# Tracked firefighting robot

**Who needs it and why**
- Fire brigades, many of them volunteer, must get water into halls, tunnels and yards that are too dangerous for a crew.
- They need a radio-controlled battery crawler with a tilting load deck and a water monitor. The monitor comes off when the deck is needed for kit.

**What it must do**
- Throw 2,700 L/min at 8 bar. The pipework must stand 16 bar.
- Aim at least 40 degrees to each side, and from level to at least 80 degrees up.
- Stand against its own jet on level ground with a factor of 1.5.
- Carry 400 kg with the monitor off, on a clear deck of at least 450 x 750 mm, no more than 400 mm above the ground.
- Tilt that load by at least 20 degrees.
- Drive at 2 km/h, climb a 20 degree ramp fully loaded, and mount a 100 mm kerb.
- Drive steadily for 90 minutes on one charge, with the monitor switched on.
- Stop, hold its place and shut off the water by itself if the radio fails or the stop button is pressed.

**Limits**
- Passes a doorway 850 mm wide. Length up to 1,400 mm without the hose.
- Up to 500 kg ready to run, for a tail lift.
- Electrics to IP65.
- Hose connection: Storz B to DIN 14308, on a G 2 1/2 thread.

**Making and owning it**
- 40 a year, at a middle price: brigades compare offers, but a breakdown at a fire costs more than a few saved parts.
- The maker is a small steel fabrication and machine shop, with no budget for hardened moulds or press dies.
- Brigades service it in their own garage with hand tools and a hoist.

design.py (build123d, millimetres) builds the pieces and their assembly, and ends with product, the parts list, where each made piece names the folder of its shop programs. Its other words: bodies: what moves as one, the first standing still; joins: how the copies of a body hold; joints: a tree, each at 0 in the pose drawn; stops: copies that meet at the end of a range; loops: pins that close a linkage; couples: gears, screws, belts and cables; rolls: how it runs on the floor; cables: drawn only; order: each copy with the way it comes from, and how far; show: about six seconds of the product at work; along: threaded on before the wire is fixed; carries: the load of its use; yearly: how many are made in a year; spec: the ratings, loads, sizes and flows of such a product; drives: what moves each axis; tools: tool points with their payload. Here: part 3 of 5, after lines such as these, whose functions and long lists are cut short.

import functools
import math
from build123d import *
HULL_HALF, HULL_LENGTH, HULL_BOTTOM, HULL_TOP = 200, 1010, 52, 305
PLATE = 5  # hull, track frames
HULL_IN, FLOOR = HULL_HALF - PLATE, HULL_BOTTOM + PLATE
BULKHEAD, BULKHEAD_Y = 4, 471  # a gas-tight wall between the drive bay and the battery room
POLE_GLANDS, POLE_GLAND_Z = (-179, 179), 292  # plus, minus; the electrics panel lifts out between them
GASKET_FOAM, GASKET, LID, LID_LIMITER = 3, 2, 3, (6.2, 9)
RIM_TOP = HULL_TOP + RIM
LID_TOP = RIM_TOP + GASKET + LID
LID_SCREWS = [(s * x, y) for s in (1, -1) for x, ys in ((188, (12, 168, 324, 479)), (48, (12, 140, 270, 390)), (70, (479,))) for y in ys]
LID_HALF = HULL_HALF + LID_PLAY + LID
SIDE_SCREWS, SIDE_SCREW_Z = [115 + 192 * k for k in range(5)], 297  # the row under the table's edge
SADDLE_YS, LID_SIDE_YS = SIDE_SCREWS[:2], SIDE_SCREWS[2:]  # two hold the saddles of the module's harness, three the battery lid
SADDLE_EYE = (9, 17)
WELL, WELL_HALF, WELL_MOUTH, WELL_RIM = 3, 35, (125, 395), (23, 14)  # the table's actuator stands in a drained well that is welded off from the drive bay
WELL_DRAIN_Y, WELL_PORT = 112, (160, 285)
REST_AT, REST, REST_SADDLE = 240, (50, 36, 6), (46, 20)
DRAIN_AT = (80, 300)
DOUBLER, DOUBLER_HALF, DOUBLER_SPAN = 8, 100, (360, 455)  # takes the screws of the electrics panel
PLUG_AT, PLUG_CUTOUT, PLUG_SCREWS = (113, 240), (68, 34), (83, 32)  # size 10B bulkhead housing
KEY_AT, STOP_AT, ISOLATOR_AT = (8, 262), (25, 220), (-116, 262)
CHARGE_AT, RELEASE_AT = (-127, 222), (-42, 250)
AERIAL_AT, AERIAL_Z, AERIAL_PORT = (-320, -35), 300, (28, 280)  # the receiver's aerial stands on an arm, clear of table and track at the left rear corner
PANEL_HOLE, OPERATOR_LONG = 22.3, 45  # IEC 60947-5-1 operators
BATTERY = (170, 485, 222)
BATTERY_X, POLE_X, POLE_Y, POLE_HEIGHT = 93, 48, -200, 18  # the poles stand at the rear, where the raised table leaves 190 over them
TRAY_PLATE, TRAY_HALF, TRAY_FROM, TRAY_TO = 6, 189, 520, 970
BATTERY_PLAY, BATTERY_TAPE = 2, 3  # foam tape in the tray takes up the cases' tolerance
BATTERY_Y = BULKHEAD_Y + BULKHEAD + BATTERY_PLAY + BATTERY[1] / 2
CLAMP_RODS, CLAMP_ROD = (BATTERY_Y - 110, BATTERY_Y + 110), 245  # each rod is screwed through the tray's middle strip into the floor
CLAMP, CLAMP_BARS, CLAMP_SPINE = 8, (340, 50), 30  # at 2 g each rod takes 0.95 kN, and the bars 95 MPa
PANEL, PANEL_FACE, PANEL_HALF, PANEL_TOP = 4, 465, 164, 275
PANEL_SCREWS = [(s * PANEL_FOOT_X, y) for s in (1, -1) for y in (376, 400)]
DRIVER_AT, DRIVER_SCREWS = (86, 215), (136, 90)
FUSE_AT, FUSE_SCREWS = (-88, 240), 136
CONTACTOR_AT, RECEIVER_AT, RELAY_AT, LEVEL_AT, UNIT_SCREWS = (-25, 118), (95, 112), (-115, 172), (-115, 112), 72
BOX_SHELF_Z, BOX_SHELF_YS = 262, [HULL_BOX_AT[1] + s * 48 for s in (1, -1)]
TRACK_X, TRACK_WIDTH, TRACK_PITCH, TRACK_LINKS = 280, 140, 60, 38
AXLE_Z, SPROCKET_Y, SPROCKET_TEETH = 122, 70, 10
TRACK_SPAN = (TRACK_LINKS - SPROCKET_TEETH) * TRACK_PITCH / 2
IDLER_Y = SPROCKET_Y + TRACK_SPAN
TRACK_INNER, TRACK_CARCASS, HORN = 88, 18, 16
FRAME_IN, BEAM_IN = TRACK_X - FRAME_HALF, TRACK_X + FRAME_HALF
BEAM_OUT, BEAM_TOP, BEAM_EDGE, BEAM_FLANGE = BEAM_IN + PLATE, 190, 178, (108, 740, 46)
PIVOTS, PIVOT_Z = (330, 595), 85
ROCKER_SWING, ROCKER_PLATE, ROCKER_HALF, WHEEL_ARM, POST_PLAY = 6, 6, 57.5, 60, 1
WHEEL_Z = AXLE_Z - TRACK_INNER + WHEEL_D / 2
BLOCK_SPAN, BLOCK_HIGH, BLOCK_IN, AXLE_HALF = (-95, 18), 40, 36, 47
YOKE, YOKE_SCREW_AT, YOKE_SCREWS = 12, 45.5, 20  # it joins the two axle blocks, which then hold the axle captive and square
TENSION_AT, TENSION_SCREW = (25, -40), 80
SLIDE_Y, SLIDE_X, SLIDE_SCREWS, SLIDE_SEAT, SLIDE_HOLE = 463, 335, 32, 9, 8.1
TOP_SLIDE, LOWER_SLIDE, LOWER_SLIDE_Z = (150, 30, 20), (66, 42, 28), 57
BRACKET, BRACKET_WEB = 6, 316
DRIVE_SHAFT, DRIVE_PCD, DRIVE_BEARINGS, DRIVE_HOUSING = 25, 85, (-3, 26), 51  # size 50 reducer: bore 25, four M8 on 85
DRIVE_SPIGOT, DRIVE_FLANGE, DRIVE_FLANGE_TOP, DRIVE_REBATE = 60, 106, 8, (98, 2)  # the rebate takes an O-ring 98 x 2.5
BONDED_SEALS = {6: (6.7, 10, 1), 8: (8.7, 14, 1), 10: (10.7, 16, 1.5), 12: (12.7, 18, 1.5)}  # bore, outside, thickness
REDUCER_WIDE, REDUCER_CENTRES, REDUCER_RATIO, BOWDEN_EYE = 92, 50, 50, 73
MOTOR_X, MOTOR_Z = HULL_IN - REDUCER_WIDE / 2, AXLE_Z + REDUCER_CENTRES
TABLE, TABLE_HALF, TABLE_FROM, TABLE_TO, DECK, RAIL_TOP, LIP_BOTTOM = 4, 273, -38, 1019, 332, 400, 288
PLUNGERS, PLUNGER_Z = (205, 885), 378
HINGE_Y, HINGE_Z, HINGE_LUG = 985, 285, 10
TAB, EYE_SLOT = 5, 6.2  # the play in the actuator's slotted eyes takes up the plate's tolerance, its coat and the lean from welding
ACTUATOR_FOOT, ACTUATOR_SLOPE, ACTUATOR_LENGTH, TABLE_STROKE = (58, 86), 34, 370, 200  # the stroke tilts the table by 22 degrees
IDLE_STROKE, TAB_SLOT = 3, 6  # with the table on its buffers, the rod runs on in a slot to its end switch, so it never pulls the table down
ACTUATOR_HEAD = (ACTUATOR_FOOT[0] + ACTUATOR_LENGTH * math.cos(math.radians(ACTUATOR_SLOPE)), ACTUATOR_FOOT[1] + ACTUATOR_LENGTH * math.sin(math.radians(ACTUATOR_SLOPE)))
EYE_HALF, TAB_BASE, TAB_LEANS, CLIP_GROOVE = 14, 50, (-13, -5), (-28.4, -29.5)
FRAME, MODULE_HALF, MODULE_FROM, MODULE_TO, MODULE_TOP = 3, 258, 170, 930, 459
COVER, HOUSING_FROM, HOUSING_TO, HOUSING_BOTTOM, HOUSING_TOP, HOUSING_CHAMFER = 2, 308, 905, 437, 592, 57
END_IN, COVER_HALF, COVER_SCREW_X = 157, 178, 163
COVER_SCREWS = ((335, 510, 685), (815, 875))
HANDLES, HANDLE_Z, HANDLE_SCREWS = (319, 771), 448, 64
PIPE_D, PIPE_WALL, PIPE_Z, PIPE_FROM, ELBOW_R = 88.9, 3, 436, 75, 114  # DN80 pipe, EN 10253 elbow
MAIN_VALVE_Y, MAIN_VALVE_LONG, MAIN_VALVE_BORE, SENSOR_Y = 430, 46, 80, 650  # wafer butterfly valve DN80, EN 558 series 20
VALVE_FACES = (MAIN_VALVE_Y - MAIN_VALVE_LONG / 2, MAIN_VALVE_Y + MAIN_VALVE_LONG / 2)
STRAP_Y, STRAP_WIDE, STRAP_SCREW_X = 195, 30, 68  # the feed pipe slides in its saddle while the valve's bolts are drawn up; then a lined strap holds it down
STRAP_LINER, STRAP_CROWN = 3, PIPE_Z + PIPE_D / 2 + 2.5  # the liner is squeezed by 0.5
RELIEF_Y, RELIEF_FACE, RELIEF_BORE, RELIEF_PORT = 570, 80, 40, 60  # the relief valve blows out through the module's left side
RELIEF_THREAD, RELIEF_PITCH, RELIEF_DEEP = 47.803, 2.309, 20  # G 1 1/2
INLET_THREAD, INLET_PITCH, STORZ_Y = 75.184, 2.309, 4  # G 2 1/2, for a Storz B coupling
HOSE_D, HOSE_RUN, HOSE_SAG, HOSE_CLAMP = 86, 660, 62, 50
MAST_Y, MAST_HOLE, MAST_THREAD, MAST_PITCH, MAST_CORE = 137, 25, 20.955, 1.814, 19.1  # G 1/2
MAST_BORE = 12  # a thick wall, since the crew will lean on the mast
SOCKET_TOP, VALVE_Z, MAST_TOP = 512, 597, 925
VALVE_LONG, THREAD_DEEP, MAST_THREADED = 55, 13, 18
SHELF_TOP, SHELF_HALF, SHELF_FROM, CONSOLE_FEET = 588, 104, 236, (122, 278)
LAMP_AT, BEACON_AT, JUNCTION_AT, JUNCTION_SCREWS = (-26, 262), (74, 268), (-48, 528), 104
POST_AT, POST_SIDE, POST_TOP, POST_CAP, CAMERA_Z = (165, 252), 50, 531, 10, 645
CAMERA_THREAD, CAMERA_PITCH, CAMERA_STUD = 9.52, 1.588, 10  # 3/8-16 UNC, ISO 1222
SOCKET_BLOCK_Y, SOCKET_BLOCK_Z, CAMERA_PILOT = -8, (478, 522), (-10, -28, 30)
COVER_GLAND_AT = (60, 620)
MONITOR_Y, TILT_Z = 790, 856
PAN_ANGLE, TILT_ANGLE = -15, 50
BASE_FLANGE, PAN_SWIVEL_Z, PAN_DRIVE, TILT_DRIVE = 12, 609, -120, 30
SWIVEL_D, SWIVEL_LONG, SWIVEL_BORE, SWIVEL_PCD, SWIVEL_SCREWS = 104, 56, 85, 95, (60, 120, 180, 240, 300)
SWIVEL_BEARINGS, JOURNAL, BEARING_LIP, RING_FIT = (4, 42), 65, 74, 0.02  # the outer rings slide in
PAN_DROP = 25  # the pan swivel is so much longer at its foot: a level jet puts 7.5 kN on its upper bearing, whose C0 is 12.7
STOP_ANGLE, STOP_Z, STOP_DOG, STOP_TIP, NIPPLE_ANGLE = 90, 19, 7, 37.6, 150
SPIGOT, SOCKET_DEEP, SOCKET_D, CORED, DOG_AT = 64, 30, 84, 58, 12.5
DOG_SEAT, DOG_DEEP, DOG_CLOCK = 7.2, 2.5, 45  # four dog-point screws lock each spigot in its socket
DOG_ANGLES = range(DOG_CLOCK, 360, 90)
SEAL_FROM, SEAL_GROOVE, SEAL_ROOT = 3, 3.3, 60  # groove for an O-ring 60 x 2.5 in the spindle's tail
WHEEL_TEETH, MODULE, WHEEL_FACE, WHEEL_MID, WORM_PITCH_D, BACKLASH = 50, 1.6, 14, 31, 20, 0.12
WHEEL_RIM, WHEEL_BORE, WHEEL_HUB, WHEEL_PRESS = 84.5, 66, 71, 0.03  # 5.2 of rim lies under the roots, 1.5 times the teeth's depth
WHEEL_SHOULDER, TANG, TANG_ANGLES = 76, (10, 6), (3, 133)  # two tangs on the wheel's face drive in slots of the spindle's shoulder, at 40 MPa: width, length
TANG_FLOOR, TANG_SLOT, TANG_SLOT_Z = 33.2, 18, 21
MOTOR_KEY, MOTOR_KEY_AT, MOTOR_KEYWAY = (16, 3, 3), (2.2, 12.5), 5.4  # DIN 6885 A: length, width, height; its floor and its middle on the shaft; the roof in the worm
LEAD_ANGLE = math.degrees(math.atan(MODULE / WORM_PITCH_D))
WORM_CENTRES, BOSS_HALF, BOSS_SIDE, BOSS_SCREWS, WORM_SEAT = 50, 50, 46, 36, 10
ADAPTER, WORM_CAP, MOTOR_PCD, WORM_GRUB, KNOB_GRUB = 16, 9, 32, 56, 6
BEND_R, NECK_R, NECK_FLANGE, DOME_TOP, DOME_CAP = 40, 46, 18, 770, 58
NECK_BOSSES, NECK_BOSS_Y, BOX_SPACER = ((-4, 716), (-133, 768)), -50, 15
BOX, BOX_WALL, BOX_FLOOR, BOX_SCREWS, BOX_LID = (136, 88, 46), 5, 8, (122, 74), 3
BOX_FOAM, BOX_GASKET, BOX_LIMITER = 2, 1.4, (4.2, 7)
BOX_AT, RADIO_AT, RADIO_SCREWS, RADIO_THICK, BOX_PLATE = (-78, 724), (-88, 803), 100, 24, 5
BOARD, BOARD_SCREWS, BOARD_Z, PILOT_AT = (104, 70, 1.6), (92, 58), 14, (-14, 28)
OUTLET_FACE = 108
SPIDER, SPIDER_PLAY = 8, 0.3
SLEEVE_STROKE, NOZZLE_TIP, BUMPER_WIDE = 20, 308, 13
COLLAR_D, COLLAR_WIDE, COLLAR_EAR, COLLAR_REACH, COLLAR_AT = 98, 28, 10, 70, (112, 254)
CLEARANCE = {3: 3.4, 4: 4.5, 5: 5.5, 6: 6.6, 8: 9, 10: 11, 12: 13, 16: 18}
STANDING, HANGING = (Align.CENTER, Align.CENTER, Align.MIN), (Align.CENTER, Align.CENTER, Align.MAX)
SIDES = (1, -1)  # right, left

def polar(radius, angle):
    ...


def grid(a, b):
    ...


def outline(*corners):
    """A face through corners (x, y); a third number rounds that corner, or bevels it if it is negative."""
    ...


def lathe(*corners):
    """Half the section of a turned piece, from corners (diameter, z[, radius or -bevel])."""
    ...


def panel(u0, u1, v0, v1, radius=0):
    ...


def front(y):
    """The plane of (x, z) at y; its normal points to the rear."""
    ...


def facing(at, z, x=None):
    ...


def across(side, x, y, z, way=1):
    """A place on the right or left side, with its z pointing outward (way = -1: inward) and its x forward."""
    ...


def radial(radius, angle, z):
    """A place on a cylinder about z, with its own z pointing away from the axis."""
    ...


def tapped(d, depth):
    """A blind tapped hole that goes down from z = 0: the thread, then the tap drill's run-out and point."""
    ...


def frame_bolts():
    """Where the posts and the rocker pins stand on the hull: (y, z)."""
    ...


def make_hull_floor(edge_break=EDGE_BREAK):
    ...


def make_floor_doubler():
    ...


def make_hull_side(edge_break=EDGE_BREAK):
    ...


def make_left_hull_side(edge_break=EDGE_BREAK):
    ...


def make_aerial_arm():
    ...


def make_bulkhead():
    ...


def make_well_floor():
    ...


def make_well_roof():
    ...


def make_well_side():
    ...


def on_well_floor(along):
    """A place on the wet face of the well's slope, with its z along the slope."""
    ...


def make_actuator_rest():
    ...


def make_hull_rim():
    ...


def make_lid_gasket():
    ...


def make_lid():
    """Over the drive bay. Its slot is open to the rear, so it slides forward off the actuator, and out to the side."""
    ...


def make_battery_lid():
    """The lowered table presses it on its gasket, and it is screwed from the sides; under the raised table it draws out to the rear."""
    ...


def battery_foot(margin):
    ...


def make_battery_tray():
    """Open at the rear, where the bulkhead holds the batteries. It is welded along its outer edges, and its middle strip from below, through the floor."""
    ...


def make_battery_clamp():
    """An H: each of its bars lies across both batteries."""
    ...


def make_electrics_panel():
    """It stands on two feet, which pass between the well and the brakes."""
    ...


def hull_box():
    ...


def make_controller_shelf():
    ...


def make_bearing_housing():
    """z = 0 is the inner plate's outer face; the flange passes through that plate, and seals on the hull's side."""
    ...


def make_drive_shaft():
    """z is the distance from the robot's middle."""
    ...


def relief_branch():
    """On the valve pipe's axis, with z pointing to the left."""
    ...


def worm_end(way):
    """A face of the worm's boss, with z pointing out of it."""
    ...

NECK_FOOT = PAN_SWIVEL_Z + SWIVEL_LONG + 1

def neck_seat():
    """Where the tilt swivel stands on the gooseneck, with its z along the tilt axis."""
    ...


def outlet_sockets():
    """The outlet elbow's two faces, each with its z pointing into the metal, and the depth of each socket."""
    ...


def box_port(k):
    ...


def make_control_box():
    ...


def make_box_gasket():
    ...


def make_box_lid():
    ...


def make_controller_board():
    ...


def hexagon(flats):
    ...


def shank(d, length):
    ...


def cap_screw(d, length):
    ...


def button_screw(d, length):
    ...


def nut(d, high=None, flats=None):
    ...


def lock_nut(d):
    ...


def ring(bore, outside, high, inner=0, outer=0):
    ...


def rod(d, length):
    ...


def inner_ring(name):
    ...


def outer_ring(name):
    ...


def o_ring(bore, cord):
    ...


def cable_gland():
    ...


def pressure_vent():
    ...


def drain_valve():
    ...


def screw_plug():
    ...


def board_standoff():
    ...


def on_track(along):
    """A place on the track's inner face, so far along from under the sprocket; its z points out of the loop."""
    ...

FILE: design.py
def make_track():
    half, tread = TRACK_WIDTH / 2, AXLE_Z - TRACK_INNER
    loop = lambda radius: SlotCenterToCenter(TRACK_SPAN, 2 * radius, mode=Mode.PRIVATE)
    with BuildPart() as lug:
        loft([Pos(0, 0, TRACK_CARCASS - 3) * panel(-3, half - 1, -17, 17), Pos(0, 0, tread) * outline((1, -7), (half - 11, -13), (half - 11, 7), (1, 11))])
    with BuildPart() as horn:
        loft([Pos(0, 0, 3) * panel(12.5, 30, -13, 13), Pos(0, 0, -HORN) * panel(14, 24, -7, 7)])
    with BuildPart() as track:
        with BuildSketch(Plane.YZ):
            add(loop(TRACK_INNER + TRACK_CARCASS))
            add(loop(TRACK_INNER), mode=Mode.SUBTRACT)
        extrude(amount=half, both=True)
        links = [k * TRACK_PITCH for k in range(TRACK_LINKS)]
        with Locations(*[on_track(s) for s in links]):
            Box(24, 30, 28, mode=Mode.SUBTRACT)  # the sprocket's teeth go between the steel cores
        with Locations(*[on_track(s + TRACK_PITCH / 2) * Rot(0, 0, a) for s in links for a in (0, 180)]):
            add(horn.part)
        with Locations(*[on_track(s + TRACK_PITCH / 2 * k) * Rot(0, 0, 180 * k) for s in links for k in (0, 1)]):
            add(lug.part)
    return track.part


def make_reducer_case():
    """x lies along the output shaft, y along the motor; the motor's pinion runs above the output wheel."""
    half = REDUCER_WIDE / 2
    with BuildPart() as case:
        with BuildSketch(Plane.YZ):
            add(panel(-59, 60, -59, REDUCER_CENTRES + 32, 10))
        extrude(amount=half, both=True)
        with Locations(facing((0, 60, REDUCER_CENTRES), (0, 1, 0))):
            Cylinder(30, 12, align=STANDING)
        with Locations(facing((0, 72, REDUCER_CENTRES), (0, 1, 0))):
            Cylinder(45, 8, align=STANDING)
        with Locations(across(1, 0, 0, 0)):
            Cylinder(50, 50, mode=Mode.SUBTRACT)
            Cylinder(20.1, REDUCER_WIDE, mode=Mode.SUBTRACT)
        with Locations(facing((0, 0, REDUCER_CENTRES), (0, 1, 0))):
            Cylinder(17, 76, mode=Mode.SUBTRACT)
            with Locations((0, 0, -52)):
                Cylinder(7.6, 140, align=STANDING, mode=Mode.SUBTRACT)
        for side in SIDES:
            with Locations(across(side, half, 0, 0)), PolarLocations(DRIVE_PCD / 2, 4, 45):
                Hole(8 / 2, 14)
    return case.part


def make_reducer_wheel():
    with BuildPart() as wheel:
        half = [(DRIVE_SHAFT, REDUCER_WIDE / 2), (40, REDUCER_WIDE / 2), (40, 24.8), (52, 24.8), (52, 10), (75, 10)]
        revolve(lathe(*half, *[(d, -z) for d, z in half[::-1]]), Axis.Z)
        Box(DRIVE_SHAFT / 2 + 3.3, 8, REDUCER_WIDE, align=(Align.MIN, Align.CENTER, Align.CENTER), mode=Mode.SUBTRACT)
    return wheel.part


def make_track_motor():
    """z runs forward from the reducer's output shaft."""
    with BuildPart() as motor:
        revolve(lathe((15.2, 80), (90, 80), (90, 96), (85, 96), (85, 284), (90, 284), (90, 300, -2), (15.2, 300), (15.2, 285), (62, 285), (62, 92), (15.2, 92)), Axis.Z)
        with Locations((0, 52, 250)):
            Box(40, 20, 40)  # terminal box
    return motor.part


def make_track_rotor():
    with BuildPart() as rotor:  # pinion, armature, commutator and brake disc
        revolve(lathe((0, -51), (15, -51), (15, -24), (24.5, -24), (24.5, 24), (15, 24), (15, 92.2), (22, 92.2), (22, 110), (60, 110), (60, 235), (34, 235), (34, 284.8), (15, 284.8),
                      (15, 300.2), (62, 300.2), (62, 306), (15, 306), (15, 325), (0, 325)), Axis.Z)
    return rotor.part


def make_track_brake():
    with BuildPart() as brake:
        revolve(lathe((66, 300), (87, 300), (87, 336, -1), (0, 336), (0, 326), (25, 326), (25, 306.2), (66, 306.2)), Axis.Z)
        with Locations((0, 58, 318)):
            Box(8, 36, 5)  # hand release
        with BuildSketch(Plane.YZ):
            add(outline((42, 310), (42, 302), (46, 302), (46, 282), (80, 282), (80, 286), (50, 286, 3), (50, 310)))  # the stop for the Bowden cable's sheath
        extrude(amount=8, both=True)
        with Locations((0, BOWDEN_EYE, 286)):
            Cylinder(4, 12, align=HANGING)  # adjuster
            Cylinder(2.5 / 2, 12, align=HANGING, mode=Mode.SUBTRACT)
    return brake.part


def make_battery():
    with BuildPart() as battery:
        with BuildSketch():
            RectangleRounded(*BATTERY[:2], 6)
        extrude(amount=BATTERY[2])
        with BuildSketch(Plane.XY.offset(BATTERY[2] - 24)):
            RectangleRounded(*BATTERY[:2], 6)
            RectangleRounded(BATTERY[0] - 3, BATTERY[1] - 3, 5, mode=Mode.SUBTRACT)
        extrude(amount=2, mode=Mode.SUBTRACT)
        with Locations(*[(s * POLE_X, POLE_Y, BATTERY[2]) for s in SIDES]):
            Cylinder(10, POLE_HEIGHT, align=STANDING)
    return battery.part


def make_pole_cover():
    with BuildPart() as cover:
        revolve(lathe((19.4, 0), (28, 0), (28, POLE_HEIGHT + 3, 3), (0, POLE_HEIGHT + 3), (0, POLE_HEIGHT), (19.4, POLE_HEIGHT)), Axis.Z)
    return cover.part


def make_cable_saddle():
    """z = 0 lies on the wall, with the screw at the origin."""
    out, below = SADDLE_EYE
    with BuildPart() as saddle:
        extrude(panel(-7, 7, -below - 10, 7, 2), 2 * out)
        with Locations(Rot(180, 0, 0)):
            add(tapped(6, 10), mode=Mode.SUBTRACT)
        with Locations(Pos(0, -below, out) * Rot(0, 90, 0)):
            Cylinder(14 / 2, 14, mode=Mode.SUBTRACT)
    return saddle.part


def make_pole_fuse():
    """Its clamp sits on the pole, and the fuse lies ahead of it under one cover."""
    with BuildPart() as fuse:
        extrude(panel(-16, 16, -16, 55, 6), POLE_HEIGHT + 3)
        Cylinder(10, POLE_HEIGHT, align=STANDING, mode=Mode.SUBTRACT)
    return fuse.part


def make_battery_tape():
    with BuildPart() as tape:
        with BuildSketch():
            add(battery_foot(BATTERY_PLAY))
            add(battery_foot(BATTERY_PLAY - BATTERY_TAPE), mode=Mode.SUBTRACT)
        extrude(amount=TRAY_PLATE)
    return tape.part


def make_actuator_case():
    """The rear pin is the origin and lies along y; the rod points to +z, the motor lies at -x."""
    with BuildPart() as case:
        with BuildSketch(Plane.XY.offset(18)):
            with Locations((-23, 0)):
                SlotCenterToCenter(46, 52)
        extrude(amount=45)
        with Locations((0, 0, 9)):
            Box(2 * EYE_HALF, 2 * EYE_HALF, 18)
        with Locations(Rot(90, 0, 0)):
            Cylinder(EYE_HALF, 2 * EYE_HALF)
            Cylinder(10.2 / 2, 28, mode=Mode.SUBTRACT)
        with Locations((0, 0, 1)):
            Box(30, EYE_SLOT, 32, mode=Mode.SUBTRACT)
        with Locations((-46, 0, 63)):
            Cylinder(23, 92, align=STANDING)
        revolve(lathe((32.2, 63), (38, 63), (38, 328), (41, 328), (41, 342), (25.2, 342), (25.2, 283), (32.2, 283)), Axis.Z)
    return case.part


def make_actuator_rod():
    with BuildPart() as ram:
        revolve(lathe((0, 63 + IDLE_STROKE), (32, 63 + IDLE_STROKE), (32, 83 + IDLE_STROKE), (25, 83 + IDLE_STROKE), (25, 345), (2 * EYE_HALF, 345),
                      (2 * EYE_HALF, ACTUATOR_LENGTH + 12, -3), (0, ACTUATOR_LENGTH + 12)), Axis.Z)
        with Locations(Pos(0, 0, ACTUATOR_LENGTH) * Rot(90, 0, 0)):
            Cylinder(10.2 / 2, 28, mode=Mode.SUBTRACT)
        with Locations((0, 0, ACTUATOR_LENGTH - 4)):
            Box(30, EYE_SLOT, 38, mode=Mode.SUBTRACT)
    return ram.part


def flanged_unit(size, screws, ears):
    """A sealed unit on a base plate 4 thick, held by M4 screws."""
    with BuildPart() as unit:
        with BuildSketch():
            RectangleRounded(*ears, 4)
            with Locations(*screws):
                Circle(CLEARANCE[4] / 2, mode=Mode.SUBTRACT)
        extrude(amount=4)
        with BuildSketch():
            RectangleRounded(*size[:2], 4)
        extrude(amount=size[2])
        fillet(unit.edges().group_by(Axis.Z)[-1], 2)
    return unit.part


def pair(apart):
    return [(s * apart / 2, 0) for s in SIDES]


def make_motor_driver():
    with BuildPart() as driver:
        add(flanged_unit((122, 106, 32), grid(*DRIVER_SCREWS), (148, 106)))
        with Locations((0, 8, 32)), GridLocations(11, 0, 10, 1):
            Box(3, 78, 12, align=STANDING)  # cooling fins
        with Locations((0, -42, 32)), GridLocations(18, 0, 6, 1):
            Cylinder(4, 10, align=STANDING)  # terminals
    return driver.part


def make_contactor():
    with BuildPart() as contactor:
        add(flanged_unit((54, 50, 34), pair(UNIT_SCREWS), (84, 24)))
        with Locations((0, 0, 34)), GridLocations(26, 0, 2, 1):
            Cylinder(4, 12, align=STANDING)
    return contactor.part


def make_fuse_holder():
    """A block of breakers on one plus bar, with the negative bar beside it."""
    with BuildPart() as block:
        add(flanged_unit((122, 56, 34), pair(FUSE_SCREWS), (FUSE_SCREWS + 12, 30)))
        with Locations((22, -12, 34)), GridLocations(22, 0, 3, 1):
            Cylinder(4, 10, align=STANDING)  # negative bar, in, out
        with Locations((0, 14, 34)), GridLocations(22, 0, 5, 1):
            Box(16, 14, 5, align=STANDING)  # breakers
    return block.part


def make_stop_relay():
    return flanged_unit((54, 50, 36), pair(UNIT_SCREWS), (84, 24))


def make_inclinometer():
    return flanged_unit((54, 36, 22), pair(UNIT_SCREWS), (84, 24))


def make_isolator():
    """z = 0 is the hull's outer face; the body lies inside, and its neck comes through."""
    with BuildPart() as body:
        with BuildSketch(Plane.XY.offset(-PLATE)):
            RectangleRounded(48, 36, 6)
        extrude(amount=-45)
        with Locations((0, 0, -PLATE)):
            Cylinder(22 / 2, PLATE + 12, align=STANDING)
        with Locations(*spots(pair(26), -PLATE - 45)):
            Cylinder(4, 12, align=HANGING)  # terminals
    return body.part


def make_isolator_lever():
    with BuildPart() as head:
        with BuildSketch():
            RectangleRounded(40, 32, 4)
        extrude(amount=18)
        fillet(head.edges().group_by(Axis.Z)[-1], 2)
        with Locations(OVER):
            Hole(22 / 2, 14)
        with Locations(Pos(20, 2, 10) * Rot(0, 90, 0)):
            Cylinder(4, 16, align=STANDING)
        with Locations((38, 2, 10)):
            Sphere(7)
    return head.part


def make_brake_release():
    with BuildPart() as release:
        revolve(lathe((0, 34), (30, 34, 5), (30, 24, 3), (12, 20), (12, 8), (29.5, 8, 1), (29.5, 0), *panel_barrel()), Axis.Z)
    return release.part


def make_receiver():
    return flanged_unit((58, 60, 30), pair(UNIT_SCREWS), (84, 30))


def make_stub_aerial():
    with BuildPart() as aerial:
        revolve(lathe((0, 80), (12, 80, 5), (15, 14), (24, 8, 2), (24, 0), *shank(16, 12)), Axis.Z)
    return aerial.part


def make_junction_box():
    return flanged_unit((90, 80, 52), pair(JUNCTION_SCREWS), (JUNCTION_SCREWS + 14, 80))


def panel_barrel():
    """The threaded barrel of a panel operator, and behind it the contacts with their terminals."""
    return [(22, 0), (22, -20), (20, -20), (20, -OPERATOR_LONG, -1), (0, -OPERATOR_LONG)]

def make_key_switch():
    with BuildPart() as switch:
        revolve(lathe((0, 15), (20, 15, -1), (20, 10), (29.5, 10, 2), (29.5, 0), *panel_barrel()), Axis.Z)
        with Locations((0, 0, 15)):
            Box(2.2, 10, 12, mode=Mode.SUBTRACT)
    return switch.part


def make_stop_button():
    with BuildPart() as button:
        revolve(lathe((0, 34), (40, 34, 10), (40, 18, 1.5), (18, 18), (18, 11), (29.5, 11, 1), (29.5, 0), *panel_barrel()), Axis.Z)
    return button.part


def make_charging_socket():
    with BuildPart() as socket:
        revolve(lathe((0, 5), (30, 5, -1), (30, 0), *panel_barrel()), Axis.Z)
    return socket.part


def make_socket_cover():
    with BuildPart() as cover:
        with BuildSketch(Plane.XY.offset(0.5)):
            add(outline((-37, 20, 3), (-37, -51, 3), (37, -51, 3), (37, 1, 3), (29, 20, 3)))
        extrude(amount=7.5)
        Cylinder(30 / 2, 5, align=STANDING, mode=Mode.SUBTRACT)
    return cover.part


def make_bulkhead_socket():
    with BuildPart() as socket:
        with BuildSketch():
            RectangleRounded(94, 44, 4)
            with GridLocations(*PLUG_SCREWS, 2, 2):
                Circle(CLEARANCE[4] / 2, mode=Mode.SUBTRACT)
        extrude(amount=4)
        with BuildSketch():
            RectangleRounded(72, 42, 5)
        extrude(amount=24)
        with Locations((0, 0, 24)):
            Box(60, 30, 32, mode=Mode.SUBTRACT)
        Box(62, 28, 14, align=HANGING)  # contact insert
        with BuildSketch(Plane.XZ.offset(-23)):  # the flap, lying open
            with Locations((0, 40)):
                RectangleRounded(76, 46, 8)
        extrude(amount=-11)
        with Locations((0, 24, 18)):
            Box(40, 8, 10)
        with Locations((0, -24, 24)):
            Box(76, 5, 22)  # locking lever
        with Locations((0, -22, 16)):
            Box(60, 4, 6)
    return socket.part


def make_plug_hood():
    with BuildPart() as hood:
        with BuildSketch(Plane.XY.offset(24)):
            RectangleRounded(72, 42, 5)
        extrude(amount=38, taper=2)
        with Locations((0, 0, 24)):
            Box(59.8, 29.8, 14, align=HANGING)
        with BuildSketch(Plane.XY.offset(62)):
            add(hexagon(30))
        extrude(amount=14)
    return hood.part


def make_index_plunger():
    """z = 0 lies on the lock nut."""
    with BuildPart() as plunger:
        revolve(lathe((0, 38), (22, 38, 4), (22, 24, 2), (15, 18), (15, 8), (16, 0), (16, -22, -0.8), (10, -22), (10, -30, -1), (0, -30)), Axis.Z)
        with BuildSketch():
            add(hexagon(19))
        extrude(amount=8)
    return plunger.part


def make_handle():
    """A folding carry handle, folded up; x lies along it, z points away from the wall."""
    with BuildPart() as handle:
        with BuildSketch():
            RectangleRounded(204, 20, 4)
            with Locations(*pair(HANDLE_SCREWS)):
                Circle(CLEARANCE[6] / 2, mode=Mode.SUBTRACT)
        extrude(amount=4)
        with Locations((-88, 1, 8), (88, 1, 8)):
            Box(28, 18, 14)
        with BuildLine(Plane.XY.offset(10)) as bail:
            FilletPolyline((-94, 2), (-66, 50), (66, 50), (94, 2), radius=24)
        with BuildSketch(Plane(origin=bail.line @ 0, z_dir=bail.line % 0)):
            Circle(7)
        sweep(path=bail.line)
    return handle.part


def make_work_lamp():
    """It stands on its stud and shines toward -y."""
    with BuildPart() as lamp:
        with BuildSketch(lamp_face()):
            RectangleRounded(92, 92, 10)
        extrude(amount=-22)
        with Locations(lamp_face().location * Pos(0, 0, -22)), GridLocations(11, 0, 7, 1):
            Box(3, 78, 14, align=HANGING)
        with Locations((0, 6, 0)):
            Box(38, 30, 4, align=STANDING)
            with GridLocations(34, 0, 2, 1):
                Box(4, 20, 36, align=STANDING)
        Cylinder(10 / 2, 16, align=HANGING)
    return lamp.part


def lamp_face():
    return Plane(origin=(0, -4, 74), x_dir=(1, 0, 0), z_dir=(0, *polar(1, 170)))


def make_lamp_lens():
    with BuildPart() as lens:
        with BuildSketch(lamp_face()):
            RectangleRounded(86, 86, 8)
        extrude(amount=4)
        with Locations(*[lamp_face().location * Pos(*spot, 4) * Rot(180, 0, 0) for spot in [(0, 0)] + [polar(28, a) for a in range(20, 360, 45)]]):
            Cone(10, 3, 3, align=STANDING, mode=Mode.SUBTRACT)
    return lens.part


def make_beacon_base():
    with BuildPart() as base:
        revolve(lathe((0, 36), (58, 36, -1), (58, 22), (46, 10), (46, 0), *shank(10, 16)), Axis.Z)
    return base.part


def make_beacon_lens():
    with BuildPart() as lens:
        revolve(lathe((0, 144), (56, 144, 16), (58, 36), (52, 36), (50, 141, 13), (0, 141)), Axis.Z)
    return lens.part


def make_ball_head():
    with BuildPart() as head:
        high = CAMERA_Z - POST_TOP - POST_CAP
        revolve(lathe((0, high + CAMERA_STUD), (CAMERA_THREAD, high + CAMERA_STUD), (CAMERA_THREAD, high), (44, high, -1), (44, high - 12), (20, high - 16), (20, high - 30),
                      (42, high - 36, 6), (42, 30), (48, 24, 8), (48, 0, -2), *shank(CAMERA_THREAD, CAMERA_STUD)), Axis.Z)
        with Locations(radial(20, 265, 46)):
            Cylinder(5, 14, align=STANDING)
        with Locations(radial(32, 265, 46)):
            Cylinder(14, 10, align=STANDING)  # clamping knob
    return head.part


def make_camera():
    with BuildPart() as camera:
        with BuildSketch(front(72)):
            with Locations((0, 25)):
                RectangleRounded(84, 50, 7)
        extrude(amount=100)
        revolve(facing((8, 72, 25), (0, 1, 0)) * lathe((0, 0), (48, 0), (48, 22), (60, 22, -1), (60, 30, -1), (52, 30), (52, 52), (62, 52, -1), (62, 62, -1), (46, 62), (40, 56), (0, 56)),
                Axis((8, 0, 25), (0, 1, 0)))
        with Locations((0, 24, 50)):
            Box(88, 108, 2, align=STANDING)  # sun shield
        with Locations(Rot(180, 0, 0)):
            Hole(CAMERA_THREAD / 2, CAMERA_STUD + 3)
        with Locations(facing(CAMERA_PILOT, (0, -1, 0))):
            Hole(8 / 2, 10)
    return camera.part


def make_pilot_light():
    with BuildPart() as light:
        revolve(lathe((0, 5), (11, 5, 3), (11, 0), *shank(8, 10)), Axis.Z)
    return light.part


PLUG_SEAT = facing((-17, 0, 13), (-1, 0, 0))


def make_socket_block():
    """Its back lies on the post; x points forward, y down."""
    with BuildPart() as block:
        with Locations((-2, -36, 0)):
            Box(30, 150, 24, align=STANDING)
        with Locations(*[(0, s * (SOCKET_BLOCK_Z[1] - SOCKET_BLOCK_Z[0]) / 2, 24) for s in SIDES]):
            CounterBoreHole(CLEARANCE[4] / 2, 4, 6)
        with Locations(PLUG_SEAT):
            Hole(16 / 2, 9)
    return block.part


def make_umbilical_plug():
    with BuildPart() as plug:
        with BuildSketch(Plane.YZ.offset(-17)):
            with Locations((0, 18)):
                RectangleRounded(54, 34, 12)
        extrude(amount=-18)
        with Locations(PLUG_SEAT):
            Cylinder(16 / 2, 8, align=HANGING)
    return plug.part


def make_pipe_elbow():
    with BuildPart() as elbow:
        with BuildSketch(front(-ELBOW_R)):
            Circle(PIPE_D / 2)
            Circle(PIPE_D / 2 - PIPE_WALL, mode=Mode.SUBTRACT)
        revolve(axis=Axis((0, -ELBOW_R, ELBOW_R), (1, 0, 0)), revolution_arc=90)
    return elbow.part


def make_main_valve():
    """The pipe's axis is y; the actuator lies at -x, in the left housing."""
    with BuildPart() as valve:
        with Locations(Rot(90, 0, 0)):
            Cylinder(64, MAIN_VALVE_LONG)
        with Locations(Rot(0, -90, 0)):
            Cylinder(16, 110, align=STANDING)
            with Locations((0, 0, 110)):
                Cylinder(32.5, 10, align=STANDING)  # ISO 5211 F05
        with BuildSketch(Plane.YZ.offset(-120)):
            RectangleRounded(150, 120, 12)
        extrude(amount=-120)
        with Locations(Rot(90, 0, 0)):
            Cylinder(MAIN_VALVE_BORE / 2, MAIN_VALVE_LONG, mode=Mode.SUBTRACT)
        with Locations(Pos(52.2, 0, 0) * Rot(0, -90, 0)):
            Cylinder(14.1 / 2, 172.4, align=STANDING, mode=Mode.SUBTRACT)
    return valve.part


def make_valve_disc():
    with BuildPart() as disc:  # shut
        Sphere(MAIN_VALVE_BORE / 2 - 0.05, rotation=(90, 0, 0))
        Box(MAIN_VALVE_BORE, 10, MAIN_VALVE_BORE, mode=Mode.INTERSECT)
        with Locations(Pos(52, 0, 0) * Rot(0, -90, 0)):
            Cylinder(14 / 2, 172, align=STANDING)
    return disc.part


def make_strap_liner():
    with BuildPart() as liner:
        Box(STRAP_WIDE, STRAP_WIDE, STRAP_LINER, align=HANGING)
    return liner.part


def make_relief_socket():
    """A forged outlet whose foot is cut to the pipe, which lies along y."""
    floor = RELIEF_FACE - RELIEF_DEEP - 2
    with BuildPart() as socket:
        revolve(lathe((RELIEF_BORE, 20), (66, 20), (66, 50), (60, 58), (60, RELIEF_FACE, -1), (RELIEF_THREAD, RELIEF_FACE), (RELIEF_THREAD, floor), (RELIEF_BORE, floor)), Axis.Z)
        with Locations(Rot(90, 0, 0)):
            Cylinder(PIPE_D / 2, 80, mode=Mode.SUBTRACT)
    return socket.part


def make_relief_valve():
    """z = 0 lies on its socket, and it blows out along z."""
    tail = MODULE_HALF + 4 - RELIEF_FACE
    with BuildPart() as valve:
        revolve(lathe((RELIEF_BORE, -RELIEF_DEEP), (RELIEF_THREAD, -RELIEF_DEEP, -1), (RELIEF_THREAD, 0), (58, 0), (58, 18), (76, 28, 4), (76, 128, 4), (54, 144), (54, tail, -1), (48, tail),
                      (48, 60), (0, 60), (0, 30), (RELIEF_BORE, 30)), Axis.Z)
        with BuildSketch():
            add(hexagon(60))
            Circle(RELIEF_BORE / 2, mode=Mode.SUBTRACT)
        extrude(amount=16)
    return valve.part


def make_pressure_sensor():
    with BuildPart() as sensor:
        revolve(lathe((0, 57), (12, 57, -1), (12, 45), (24, 45, -2), (24, 0), *shank(MAST_THREAD, THREAD_DEEP)), Axis.Z)
        with BuildSketch():
            add(hexagon(27))
        extrude(amount=10)
    return sensor.part


def make_inlet_coupling():
    """DIN 14308 fixed coupling B; z = 0 is the joint face, and z points to the hose."""
    with BuildPart() as coupling:
        revolve(lathe((65, 0), (126, 0, 3), (126, -12, 2), (118, -12), (118, -17), (126, -17, 2), (126, -26, 4), (96, -32, 4), (92, -48, -1), (INLET_THREAD, -48), (INLET_THREAD, -18),
                      (65, -18)), Axis.Z)
    return coupling.part


def make_hose_coupling():
    with BuildPart() as coupling:
        revolve(lathe((65, 0), (126, 0, 3), (126, 11, 3), (104, 22, 4), (94, 24), (94, 34, -1), (75, 34), (75, 44), (78, 44), (75, 49), (75, 73), (78, 73), (75, 78), (75, 85, -2), (65, 85)), Axis.Z)
        with Locations((0, 0, 16)), PolarLocations(53, 6):
            Box(16, 7, 14)  # spanner ribs
    return coupling.part


def make_hose():
    with BuildPart() as hose:
        with BuildLine(Plane.YZ) as path:
            FilletPolyline((0, 35), (0, 200), (-HOSE_SAG, HOSE_RUN), radius=1800)
        with BuildSketch(Plane.XY.offset(35)):
            Circle(HOSE_D / 2)
            Circle(75 / 2, mode=Mode.SUBTRACT)
        sweep(path=path.line)
    return hose.part


def make_hose_clamp():
    with BuildPart() as binding:
        add(ring(HOSE_D - 1, HOSE_D + 0.2, 25))
        with Locations(*[(0, 0, 1.1 + 9.5 * band + 1.9 * turn) for band in range(3) for turn in range(3)]):
            Torus(HOSE_D / 2 + 0.6, 1)
    return binding.part


def make_barrel_nipple():
    length = VALVE_Z - VALVE_LONG / 2 - SOCKET_TOP
    with BuildPart() as nipple:
        revolve(lathe((MAST_BORE, -THREAD_DEEP), (MAST_THREAD, -THREAD_DEEP, -1), (MAST_THREAD, length + THREAD_DEEP, -1), (MAST_BORE, length + THREAD_DEEP)), Axis.Z)
        with BuildSketch(Plane.XY.offset(1), Plane.XY.offset(24)):
            add(hexagon(27))
            Circle(MAST_BORE / 2, mode=Mode.SUBTRACT)
        extrude(amount=17)
    return nipple.part


def make_mast_valve():
    """The pipe's axis is z; the stem points to -y."""
    with BuildPart() as valve:
        Cylinder(14, VALVE_LONG - 2 * THREAD_DEEP)
        with BuildSketch(Plane.XY.offset(-VALVE_LONG / 2), Plane.XY.offset(VALVE_LONG / 2 - 14)):
            add(hexagon(26))
        extrude(amount=14)
        with Locations(Rot(90, 0, 0)):
            Cylinder(7.5, 26, align=STANDING)
        with BuildSketch(front(-26)):
            RectangleRounded(56, 80, 8)
        extrude(amount=66)  # actuator; short enough to pass the console's shelf as the valve is screwed on
        with Locations(Rot(90, 0, 0)):
            Cylinder(4.1, 41, align=STANDING, mode=Mode.SUBTRACT)
        Sphere(10.6, mode=Mode.SUBTRACT)
        with Locations(Pos(0, 0, VALVE_LONG / 2), Rot(180, 0, 0) * Pos(0, 0, VALVE_LONG / 2)):
            CounterBoreHole(15 / 2, MAST_THREAD / 2, THREAD_DEEP, VALVE_LONG / 2)
    return valve.part


def make_valve_ball():
    with BuildPart() as ball:  # shut: its bore lies across the pipe
        Sphere(10.5)
        with Locations(Rot(90, 0, 0)):
            Cylinder(4, 40, align=STANDING)
        with Locations(Rot(0, 90, 0)):
            Cylinder(13 / 2, 30, mode=Mode.SUBTRACT)
    return ball.part


def make_sprinkler():
    with BuildPart() as head:
        revolve(lathe((MAST_THREAD, -THREAD_DEEP), (26, -THREAD_DEEP, -1), (26, 40), (14, 46), (7, 46), (7, 6), (15, 0), (MAST_THREAD, 0)), Axis.Z)
        with BuildSketch(Plane.XY.offset(-6)):
            add(hexagon(27))
            Circle(12, mode=Mode.SUBTRACT)
        extrude(amount=24)
        with BuildSketch(Plane.YZ):
            add(outline((-12, 38), (-12, 54), (-3, 68), (3, 68), (12, 54), (12, 38), (8, 38), (8, 53), (0, 62), (-8, 53), (-8, 38)))
        extrude(amount=2, both=True)
        with Locations((0, 0, 67)):
            Cylinder(16, 2, align=STANDING)  # deflector
    return head.part


def make_gearmotor():
    """42 mm planetary gearmotor; its front face is z = 0."""
    with BuildPart() as motor:
        revolve(lathe((8.2, 2.5), (25, 2.5), (25, 0), (42, 0, -0.4), (42, -50), (41, -50), (41, -52), (42, -52), (42, -117, 1), (38, -117), (38, -131, 2), (0, -131), (0, -10.2), (12.2, -10.2),
                      (12.2, -6.8), (8.2, -6.8)), Axis.Z)
        with PolarLocations(MOTOR_PCD / 2, 4, 45):
            Hole(4 / 2, 8)
    return motor.part


def make_gearmotor_shaft():
    with BuildPart() as shaft:
        revolve(lathe((0, -10), (12, -10), (12, -7), (8, -7), (8, 22, -0.4), (0, 22)), Axis.Z)
        with BuildSketch(radial(MOTOR_KEY_AT[0], 180, MOTOR_KEY_AT[1])):
            SlotOverall(*MOTOR_KEY[:2])
        extrude(amount=MOTOR_KEY[2], mode=Mode.SUBTRACT)
    return shaft.part


def tooth_gap():
    """The involute gap of the worm wheel that lies on +x."""
    pitch = MODULE * WHEEL_TEETH / 2
    base, root, tip = pitch * math.cos(math.radians(20)), pitch - 1.15 * MODULE, WHEEL_RIM / 2 + 0.2
    involute = lambda r: math.degrees(math.tan(math.acos(base / r)) - math.acos(base / r))
    flank = [(r, 90 / WHEEL_TEETH + math.degrees(BACKLASH / 2 / pitch) - involute(pitch) + involute(r)) for r in (root, pitch, tip)]
    up, down = [polar(r, -a) for r, a in flank], [polar(r, a) for r, a in flank[::-1]]
    return Face(Wire([Edge.make_three_point_arc(*up), Edge.make_line(up[2], down[0]), Edge.make_three_point_arc(*down), Edge.make_line(down[2], up[0])]))


def make_worm_wheel():
    """z = 0 is the middle of its rim; a tooth and a tang stand on +x."""
    pitch, half, hub = MODULE * WHEEL_TEETH / 2, WHEEL_FACE / 2, SWIVEL_BEARINGS[1] - WHEEL_MID
    hob = Axis((pitch + WORM_PITCH_D, 0, 0), (0, 1, 0))
    gap = Rot(-LEAD_ANGLE, 0, 0) * Solid.revolve(tooth_gap().rotate(hob, -30), 60, hob)
    with BuildPart() as wheel:
        revolve(lathe((WHEEL_BORE, -half, -0.5), (WHEEL_RIM, -half), (WHEEL_RIM, half), (WHEEL_HUB, half), (WHEEL_HUB, hub), (WHEEL_BORE, hub)), Axis.Z)
        Torus(WORM_CENTRES, WORM_CENTRES - pitch - MODULE, mode=Mode.SUBTRACT)
        with PolarLocations(0, WHEEL_TEETH, 180 / WHEEL_TEETH):
            add(gap, mode=Mode.SUBTRACT)
        with BuildSketch(Plane.XY.offset(-half)):
            Circle(WHEEL_SHOULDER / 2)
            Rectangle(WHEEL_RIM, TANG[0], mode=Mode.INTERSECT)
            Rectangle(2 * TANG_FLOOR + 0.8, WHEEL_RIM, mode=Mode.SUBTRACT)
        extrude(amount=-TANG[1])
    return wheel.part


def make_heat_sleeve():
    """Self-adhesive aluminised glass cloth, wound round the tilt motor; in the motor's coordinates. Drawn as one body"""
    with BuildPart() as sleeve:
        revolve(lathe((42, -8), (52, -8, 2), (57, -26, 12), (51, -44, 12), (58, -62, 12), (52, -80, 12), (57, -96, 12), (54, -104, 3), (72, -108, 5), (74, -128, 8), (62, -144, 10), (0, -146),
                      (0, -131), (42, -131)), Axis.Z)
    return sleeve.part


def make_sleeve_actuator():
    start = COLLAR_AT[0] + COLLAR_EAR
    with BuildPart() as case:
        revolve(lathe((0, start - 20), (8, start - 20, -0.8), (8, start), (36, start, -2), (36, start + 94, -3), (12.2, start + 94), (12.2, start + 84), (18.2, start + 84),
                      (18.2, start + 78 - SLEEVE_STROKE), (0, start + 78 - SLEEVE_STROKE)), Axis.Z)
        with Locations((0, 30, start + 38)):
            Cylinder(15, 76, align=STANDING)  # motor
    return case.part


def make_actuator_wrap():
    """The same cloth as the heat sleeve, wound round the sleeve's actuator and its motor. Drawn as one body"""
    with BuildPart() as wrap:
        with BuildSketch(Plane.XY.offset(COLLAR_AT[0] + COLLAR_EAR + 2)):
            add(outline((-21, -19.5, 19), (21, -19.5, 19), (16.5, 47, 15), (-16.5, 47, 15)))
            Circle(18, mode=Mode.SUBTRACT)
            with Locations((0, 30)):
                Circle(15, mode=Mode.SUBTRACT)
        extrude(amount=84)
    return wrap.part


def make_sleeve_rod():
    start, end = COLLAR_AT[0] + COLLAR_EAR + 78, COLLAR_AT[1] - COLLAR_EAR
    with BuildPart() as ram:
        revolve(lathe((0, start), (18, start), (18, start + 6), (12, start + 6), (12, end), (8, end), (8, end + 20, -0.8), (0, end + 20)), Axis.Z)
    return ram.part


def make_radio_unit():
    with BuildPart() as unit:
        with BuildSketch():
            RectangleRounded(148, 56, 16)
        extrude(amount=RADIO_THICK)
        fillet(unit.edges().group_by(Axis.Z)[-1], 8)
        with Locations(*[(*spot, RADIO_THICK) for spot in pair(RADIO_SCREWS)]):
            CounterBoreHole(CLEARANCE[4] / 2, 4, 10)
    return unit.part


def make_aerial():
    with BuildPart() as aerial:
        revolve(lathe((0, 200), (5, 200, 2), (8, 130), (14, 105), (15, 6), (19, 6, -1), (19, 0), *shank(16, 6)), Axis.Z)
    return aerial.part


# ======================================================================== places. Like sets run right, then left; pan, then tilt; hull, then monitor

HERE, OVER = Location(), Rot(180, 0, 0)


def copies(piece, places):
    return [place * piece for place in places]


def both(x, y, z, way=1):
    return [across(side, x, y, z, way) for side in SIDES]


def upright(x, y=0, z=0):
    """For a plate that is sketched in (y, z)."""
    return across(1, x, y, z)


def crosswise(y, x=0, z=0):
    """For what is sketched in (x, z), and grows toward the rear."""
    return front(y).location * Pos(x, z)


def within(frames, *places):
    return [frame * place for frame in frames for place in places]


def ends(half):
    """Both ends of something that lies along z, each facing away from the middle."""
    return Pos(0, 0, half), OVER * Pos(0, 0, half)


def spots(points, z=0):
    return [Pos(u, v, z) for u, v in points]


def bolt_circle(d, z=0):
    return spots([polar(d / 2, a) for a in range(45, 360, 90)], z)


def dog_screws(foot):
    return [foot * radial(SPIGOT / 2 - DOG_DEEP + 12, a, DOG_AT) for a in DOG_ANGLES]


BATTERIES = [Pos(s * BATTERY_X, BATTERY_Y, FLOOR) for s in SIDES]
POLES = within(BATTERIES, *[Pos(s * POLE_X, POLE_Y, BATTERY[2]) for s in SIDES])  # from minus at the right to plus at the left
POLE_PORTS, WELL_PORTS = [crosswise(BULKHEAD_Y, x, POLE_GLAND_Z) for x in POLE_GLANDS], both(WELL_HALF + WELL, *WELL_PORT)
DRIVES, IDLERS = both(0, SPROCKET_Y, AXLE_Z), both(TRACK_X, IDLER_Y, AXLE_Z)
TRACK_MOTORS = [facing((s * MOTOR_X, SPROCKET_Y, MOTOR_Z), (0, 1, 0), (-1, 0, 0)) for s in SIDES]
DRIVE_BEARING_PLACES = within(DRIVES, *[Pos(0, 0, FRAME_IN + z) for z in DRIVE_BEARINGS])
ROCKERS = [upright(s * TRACK_X, y, PIVOT_Z) for s in SIDES for y in PIVOTS]
ROAD_WHEELS = within(ROCKERS, *[Pos(s * WHEEL_ARM, WHEEL_Z - PIVOT_Z) for s in SIDES])
RAILS = [across(s, TRACK_X, IDLER_Y, AXLE_Z, way) for s in SIDES for way in (-1, 1)]  # inner, outer
TOP_SLIDES, LOWER_SLIDES = [Pos(s * SLIDE_X, SLIDE_Y, BEAM_TOP) * Rot(0, 0, 90) for s in SIDES], both(BRACKET_WEB, SLIDE_Y, LOWER_SLIDE_Z)
CROSS_PLATES = [facing((s * TRACK_X, 0, AXLE_Z), (0, -s, 0), (s, 0, 0)) for s in SIDES]
YOKE_BACK = IDLER_Y + BLOCK_SPAN[0] - YOKE
TENSIONERS = [crosswise(0, s * (TRACK_X + TENSION_AT[0]), AXLE_Z + TENSION_AT[1]) * OVER for s in SIDES]  # z is the robot's y
FRAME_BOLTS = [across(s, HULL_IN, y, z, -1) for s in SIDES for y, z in frame_bolts()]
ACTUATOR = facing((0, *ACTUATOR_FOOT), (0, *polar(1, ACTUATOR_SLOPE)), (0, *polar(1, ACTUATOR_SLOPE - 90)))
ACTUATOR_EYES = [upright(0, *eye) for eye in (ACTUATOR_FOOT, ACTUATOR_HEAD)]
PLUNGER_PLACES = [across(s, TABLE_HALF, y, PLUNGER_Z) for s in SIDES for y in PLUNGERS]
HANDLE_PLACES = [facing((s * MODULE_HALF, y, HANDLE_Z), (s, 0, 0), (0, s, 0)) for s in SIDES for y in HANDLES]
COVER_SPOTS = [(s * COVER_SCREW_X, y) for s in SIDES for ys in COVER_SCREWS for y in ys]
CONSOLE_PLACES = [Pos(s * CONSOLE_FEET[0], CONSOLE_FEET[1], MODULE_TOP) for s in SIDES]
AERIAL, AERIAL_GLAND = Pos(*AERIAL_AT, AERIAL_Z), across(-1, HULL_IN, *AERIAL_PORT, -1)
SADDLES = [facing((HULL_IN, y, SIDE_SCREW_Z), (-1, 0, 0), (0, -1, 0)) for y in SADDLE_YS]
OPERATORS, ISOLATOR = [crosswise(0, *at) for at in (KEY_AT, STOP_AT, CHARGE_AT, RELEASE_AT)], crosswise(0, *ISOLATOR_AT)
SHELF_SCREWS = [across(-1, HULL_HALF, y, BOX_SHELF_Z) for y in BOX_SHELF_YS]
PLUG, JUNCTION = crosswise(0, *PLUG_AT), crosswise(HOUSING_FROM - 1 - FRAME, *JUNCTION_AT)
DRIVER, FUSE, CONTACTOR, RECEIVER, RELAY, LEVEL = [crosswise(PANEL_FACE, *at) for at in (DRIVER_AT, FUSE_AT, CONTACTOR_AT, RECEIVER_AT, RELAY_AT, LEVEL_AT)]
SOCKET_BLOCK = across(1, POST_AT[0] - POST_SIDE / 2, POST_AT[1] + SOCKET_BLOCK_Y, sum(SOCKET_BLOCK_Z) / 2, -1)
CAMERA, VALVE = Pos(*POST_AT, CAMERA_Z), Pos(0, MAST_Y, VALVE_Z)
STORZ = crosswise(STORZ_Y, 0, PIPE_Z)
MAIN_VALVE, SENSOR = Pos(0, MAIN_VALVE_Y, PIPE_Z), Pos(0, SENSOR_Y, SOCKET_TOP)
VALVE_FLANGES = [crosswise(VALVE_FACES[0], 0, PIPE_Z), crosswise(VALVE_FACES[1], 0, PIPE_Z) * OVER]
RELIEF, STRAP_PLACES = Pos(0, 0, PIPE_Z) * relief_branch(), [Pos(s * STRAP_SCREW_X, STRAP_Y, MODULE_TOP) for s in SIDES]

PAN = Pos(0, MONITOR_Y, 0) * Rot(0, 0, PAN_ANGLE)
TILT = PAN * Pos(0, 0, TILT_Z) * Rot(TILT_ANGLE, 0, 0)
NOZZLE = TILT * Rot(-90, 0, 0)
SWIVELS = [Pos(0, MONITOR_Y, PAN_SWIVEL_Z) * Rot(0, 0, PAN_DRIVE), PAN * neck_seat()]
SPINDLE_TURNS, MOTOR_ENDS = (DOG_CLOCK + PAN_ANGLE - PAN_DRIVE, DOG_CLOCK + TILT_ANGLE - TILT_DRIVE), (-1, 1)
SPINDLES = [swivel * Rot(0, 0, turn) for swivel, turn in zip(SWIVELS, SPINDLE_TURNS)]
DROPS, WHEEL_TURNS = (PAN_DROP, 0), [turn + tang for turn, tang in zip(SPINDLE_TURNS, TANG_ANGLES)]
FEET = [swivel * Pos(0, 0, -drop) for swivel, drop in zip(SWIVELS, DROPS)]
WORMS = [swivel * worm_end(way) * Pos(0, 0, -BOSS_HALF) * Rot(0, 0, 180 - way * turn * WHEEL_TEETH) for swivel, way, turn in zip(SWIVELS, MOTOR_ENDS, WHEEL_TURNS)]
STOP_SCREWS_AT, NIPPLES = within(FEET, radial(STOP_TIP + 16, STOP_ANGLE, STOP_Z)), within(SWIVELS, radial(SWIVEL_D / 2, NIPPLE_ANGLE, WHEEL_MID))
ADAPTERS, WORM_CAPS = within(WORMS, Pos(0, 0, BOSS_HALF)), within(WORMS, OVER * Pos(0, 0, BOSS_HALF))
GEARMOTORS, KNOBS = within(ADAPTERS, Pos(0, 0, ADAPTER) * OVER), within(WORM_CAPS, Pos(0, 0, WORM_CAP + 1))
SWIVEL_BEARING_PLACES = [frame * Pos(0, 0, z) for frames in zip(FEET, SWIVELS) for frame, z in zip(frames, SWIVEL_BEARINGS)]
SWIVEL_HOLES = spots([polar(SWIVEL_PCD / 2, a) for a in SWIVEL_SCREWS], SWIVEL_LONG)
MOTOR_BEARINGS, KNOB_BEARINGS = within(ADAPTERS, Pos(0, 0, -WORM_SEAT)), within(WORM_CAPS, Pos(0, 0, -WORM_SEAT))
SOCKETS = [PAN * Pos(0, 0, NECK_FOOT)] + [TILT * face for face, _ in outlet_sockets()]
COLLARS = [NOZZLE * Pos(0, 0, COLLAR_AT[0]), NOZZLE * Pos(0, 0, COLLAR_AT[1]) * Rot(0, 180, 0)]
NECK_PLATE = PAN * crosswise(NECK_BOSS_Y - BOX_SPACER)
BOXES, RADIO = [hull_box(), NECK_PLATE * Pos(*BOX_AT, BOX_PLATE)], NECK_PLATE * Pos(*RADIO_AT, BOX_PLATE)
BOX_TOP, SEAL_MID = BOX[2] + BOX_GASKET + BOX_LID, SEAL_FROM + SEAL_GROOVE / 2
COVER_GLAND = Pos(*COVER_GLAND_AT, HOUSING_TOP + COVER)
GLANDS = within(BOXES, *map(box_port, range(3))) + [COVER_GLAND, WELL_PORTS[1], *POLE_PORTS, AERIAL_GLAND]
VENT, DOME = WELL_PORTS[0] * OVER * Pos(0, 0, WELL), PAN * Pos(0, 0, DOME_TOP)
SPIDER_AT = OUTLET_FACE - SOCKET_DEEP - SPIDER

if __name__ == "__main__":
    assembly = Compound(children=[
        # hull
        HERE * make_hull_floor(),  # Hull floor-1
        upright(HULL_IN) * make_hull_side(),  # Hull side-1
        upright(-HULL_HALF) * make_left_hull_side(),  # Left hull side-1
        Pos(0, 0, AERIAL_Z - PLATE) * make_aerial_arm(),  # Aerial arm-1
        crosswise(BULKHEAD_Y + BULKHEAD) * make_bulkhead(),  # Bulkhead-1
        HERE * make_well_floor(),  # Well floor-1
        HERE * make_well_roof(),  # Well roof-1
        *copies(make_well_side(), [upright(s * (WELL_HALF + WELL / 2)) for s in SIDES]),  # Well side
        on_well_floor(REST_AT) * make_actuator_rest(),  # Actuator rest-1
        Pos(0, 0, HULL_TOP) * make_hull_rim(),  # Hull rim-1
        Pos(0, 0, FLOOR) * make_battery_tray(),  # Battery tray-1
        Pos(0, 0, FLOOR) * make_floor_doubler(),  # Floor doubler-1
        *copies(nut(12, 10, 19), both(HULL_IN, HINGE_Y, HINGE_Z, -1)),  # Weld nut
        Pos(0, 0, RIM_TOP) * make_lid_gasket(),  # Lid gasket-1
        *copies(ring(*LID_LIMITER, GASKET), spots(LID_SCREWS, RIM_TOP)),  # Lid limiter
        Pos(0, 0, RIM_TOP + GASKET) * make_lid(),  # Lid-1
        VENT * pressure_vent(),  # Pressure vent-1
        Pos(*DRAIN_AT, FLOOR) * drain_valve(),  # Drain valve-1
        *copies(button_screw(6, 12), spots(LID_SCREWS, LID_TOP)),  # Lid screw
        HERE * make_battery_lid(),  # Battery lid-1
        *copies(button_screw(6, 10), [across(s, LID_HALF, y, SIDE_SCREW_Z) for s in SIDES for y in LID_SIDE_YS]),  # Side screw
        # batteries and electrics
        *copies(make_battery_tape(), BATTERIES),  # Battery tape
        *copies(make_battery(), BATTERIES),  # Battery
        *copies(make_pole_cover(), POLES[:3]),  # Pole cover
        POLES[3] * make_pole_fuse(),  # Pole fuse-1
        Pos(0, BATTERY_Y, FLOOR + BATTERY[2]) * make_battery_clamp(),  # Battery clamp-1
        *copies(rod(6, CLAMP_ROD), [Pos(0, y, HULL_BOTTOM + CLAMP_ROD) for y in CLAMP_RODS]),  # Clamp rod
        *copies(lock_nut(6), [Pos(0, y, FLOOR + BATTERY[2] + CLAMP) for y in CLAMP_RODS]),  # Clamp nut
        HERE * make_electrics_panel(),  # Electrics panel-1
        *copies(button_screw(6, 10), spots(PANEL_SCREWS, FLOOR + DOUBLER + PANEL)),  # Panel screw

        DRIVER * make_motor_driver(),  # Motor driver-1
        CONTACTOR * make_contactor(),  # Contactor-1
        FUSE * make_fuse_holder(),  # Main fuse-1
        RECEIVER * make_receiver(),  # Receiver-1
        RELAY * make_stop_relay(),  # Stop relay-1
        LEVEL * make_inclinometer(),  # Inclinometer-1
        *copies(cap_screw(4, 8), within([DRIVER], *spots(grid(*DRIVER_SCREWS), 4)) + within([FUSE], *spots(pair(FUSE_SCREWS), 4))
                + within([CONTACTOR, RECEIVER, RELAY, LEVEL], *spots(pair(UNIT_SCREWS), 4))),  # Unit screw
        AERIAL * make_stub_aerial(),  # Stub aerial-1
        ISOLATOR * make_isolator(),  # Isolator-1
        ISOLATOR * make_isolator_lever(),  # Isolator lever-1
        OPERATORS[0] * make_key_switch(),  # Key switch-1
        OPERATORS[1] * make_stop_button(),  # Stop button-1
        OPERATORS[2] * make_charging_socket(),  # Charging socket-1
        OPERATORS[2] * make_socket_cover(),  # Socket cover-1
        OPERATORS[3] * make_brake_release(),  # Brake release-1
        *copies(nut(22, 5, 27), within(OPERATORS, OVER * Pos(0, 0, PLATE))),  # Panel nut
        PLUG * make_bulkhead_socket(),  # Bulkhead socket-1
        PLUG * make_plug_hood(),  # Plug hood-1
        *copies(cap_screw(4, 10), within([PLUG], *spots(grid(*PLUG_SCREWS), 4))),  # Socket screw
        *copies(make_cable_saddle(), SADDLES),  # Cable saddle
        *copies(button_screw(6, 12), within(SADDLES, OVER * Pos(0, 0, PLATE))),  # Saddle screw
        # controllers
        HERE * make_controller_shelf(),  # Controller shelf-1
        *copies(ring(*BONDED_SEALS[6]), SHELF_SCREWS),  # Shelf screw seal
        *copies(button_screw(6, 12), within(SHELF_SCREWS, Pos(0, 0, BONDED_SEALS[6][2]))),  # Shelf screw
        *copies(make_control_box(), BOXES),  # Control box
        *copies(board_standoff(), within(BOXES, *spots(grid(*BOARD_SCREWS), BOX_FLOOR))),  # Standoff
        *copies(make_controller_board(), within(BOXES, Pos(0, 0, BOARD_Z))),  # Controller board
        *copies(cap_screw(3, 6), within(BOXES, *spots(grid(*BOARD_SCREWS), BOARD_Z + BOARD[2]))),  # Board screw
        *copies(make_box_gasket(), within(BOXES, Pos(0, 0, BOX[2]))),  # Box gasket
        *copies(ring(*BOX_LIMITER, BOX_GASKET), within(BOXES, *spots(grid(*BOX_SCREWS), BOX[2]))),  # Box limiter
        *copies(make_box_lid(), within(BOXES, Pos(0, 0, BOX[2] + BOX_GASKET))),  # Box lid
        *copies(cap_screw(4, 55), within(BOXES, *spots(grid(*BOX_SCREWS), BOX_TOP))),  # Box screw
        *copies(make_pilot_light(), within(BOXES, Pos(*PILOT_AT, BOX_TOP))),  # Pilot light
        *copies(cable_gland(), GLANDS),  # Cable gland
        BOXES[0] * box_port(3) * screw_plug(),  # Port plug-1
        # track drives
        *copies(make_reducer_case(), [Pos(s * MOTOR_X, SPROCKET_Y, AXLE_Z) for s in SIDES]),  # Reducer case
        *copies(make_reducer_wheel(), within(DRIVES, Pos(0, 0, MOTOR_X))),  # Reducer wheel
        *copies(make_track_motor(), TRACK_MOTORS),  # Track motor
        *copies(make_track_rotor(), TRACK_MOTORS),  # Track rotor
        *copies(make_track_brake(), TRACK_MOTORS),  # Track brake
        *copies(make_bearing_housing(), within(DRIVES, Pos(0, 0, FRAME_IN))),  # Bearing housing
        *copies(o_ring(DRIVE_REBATE[0], 2.5), within(DRIVES, Pos(0, 0, HULL_HALF + DRIVE_REBATE[1] / 2))),  # Housing seal
        *copies(ring(*BONDED_SEALS[8]), within(DRIVES, *bolt_circle(DRIVE_PCD, FRAME_IN + DRIVE_FLANGE_TOP))),  # Reducer screw seal
        *copies(cap_screw(8, 30), within(DRIVES, *bolt_circle(DRIVE_PCD, FRAME_IN + DRIVE_FLANGE_TOP + BONDED_SEALS[8][2]))),  # Reducer screw
        *copies(make_drive_shaft(), DRIVES),  # Drive shaft
        *copies(inner_ring("NJ205"), DRIVE_BEARING_PLACES),  # Drive bearing inner
        *copies(outer_ring("NJ205"), DRIVE_BEARING_PLACES),  # Drive bearing outer
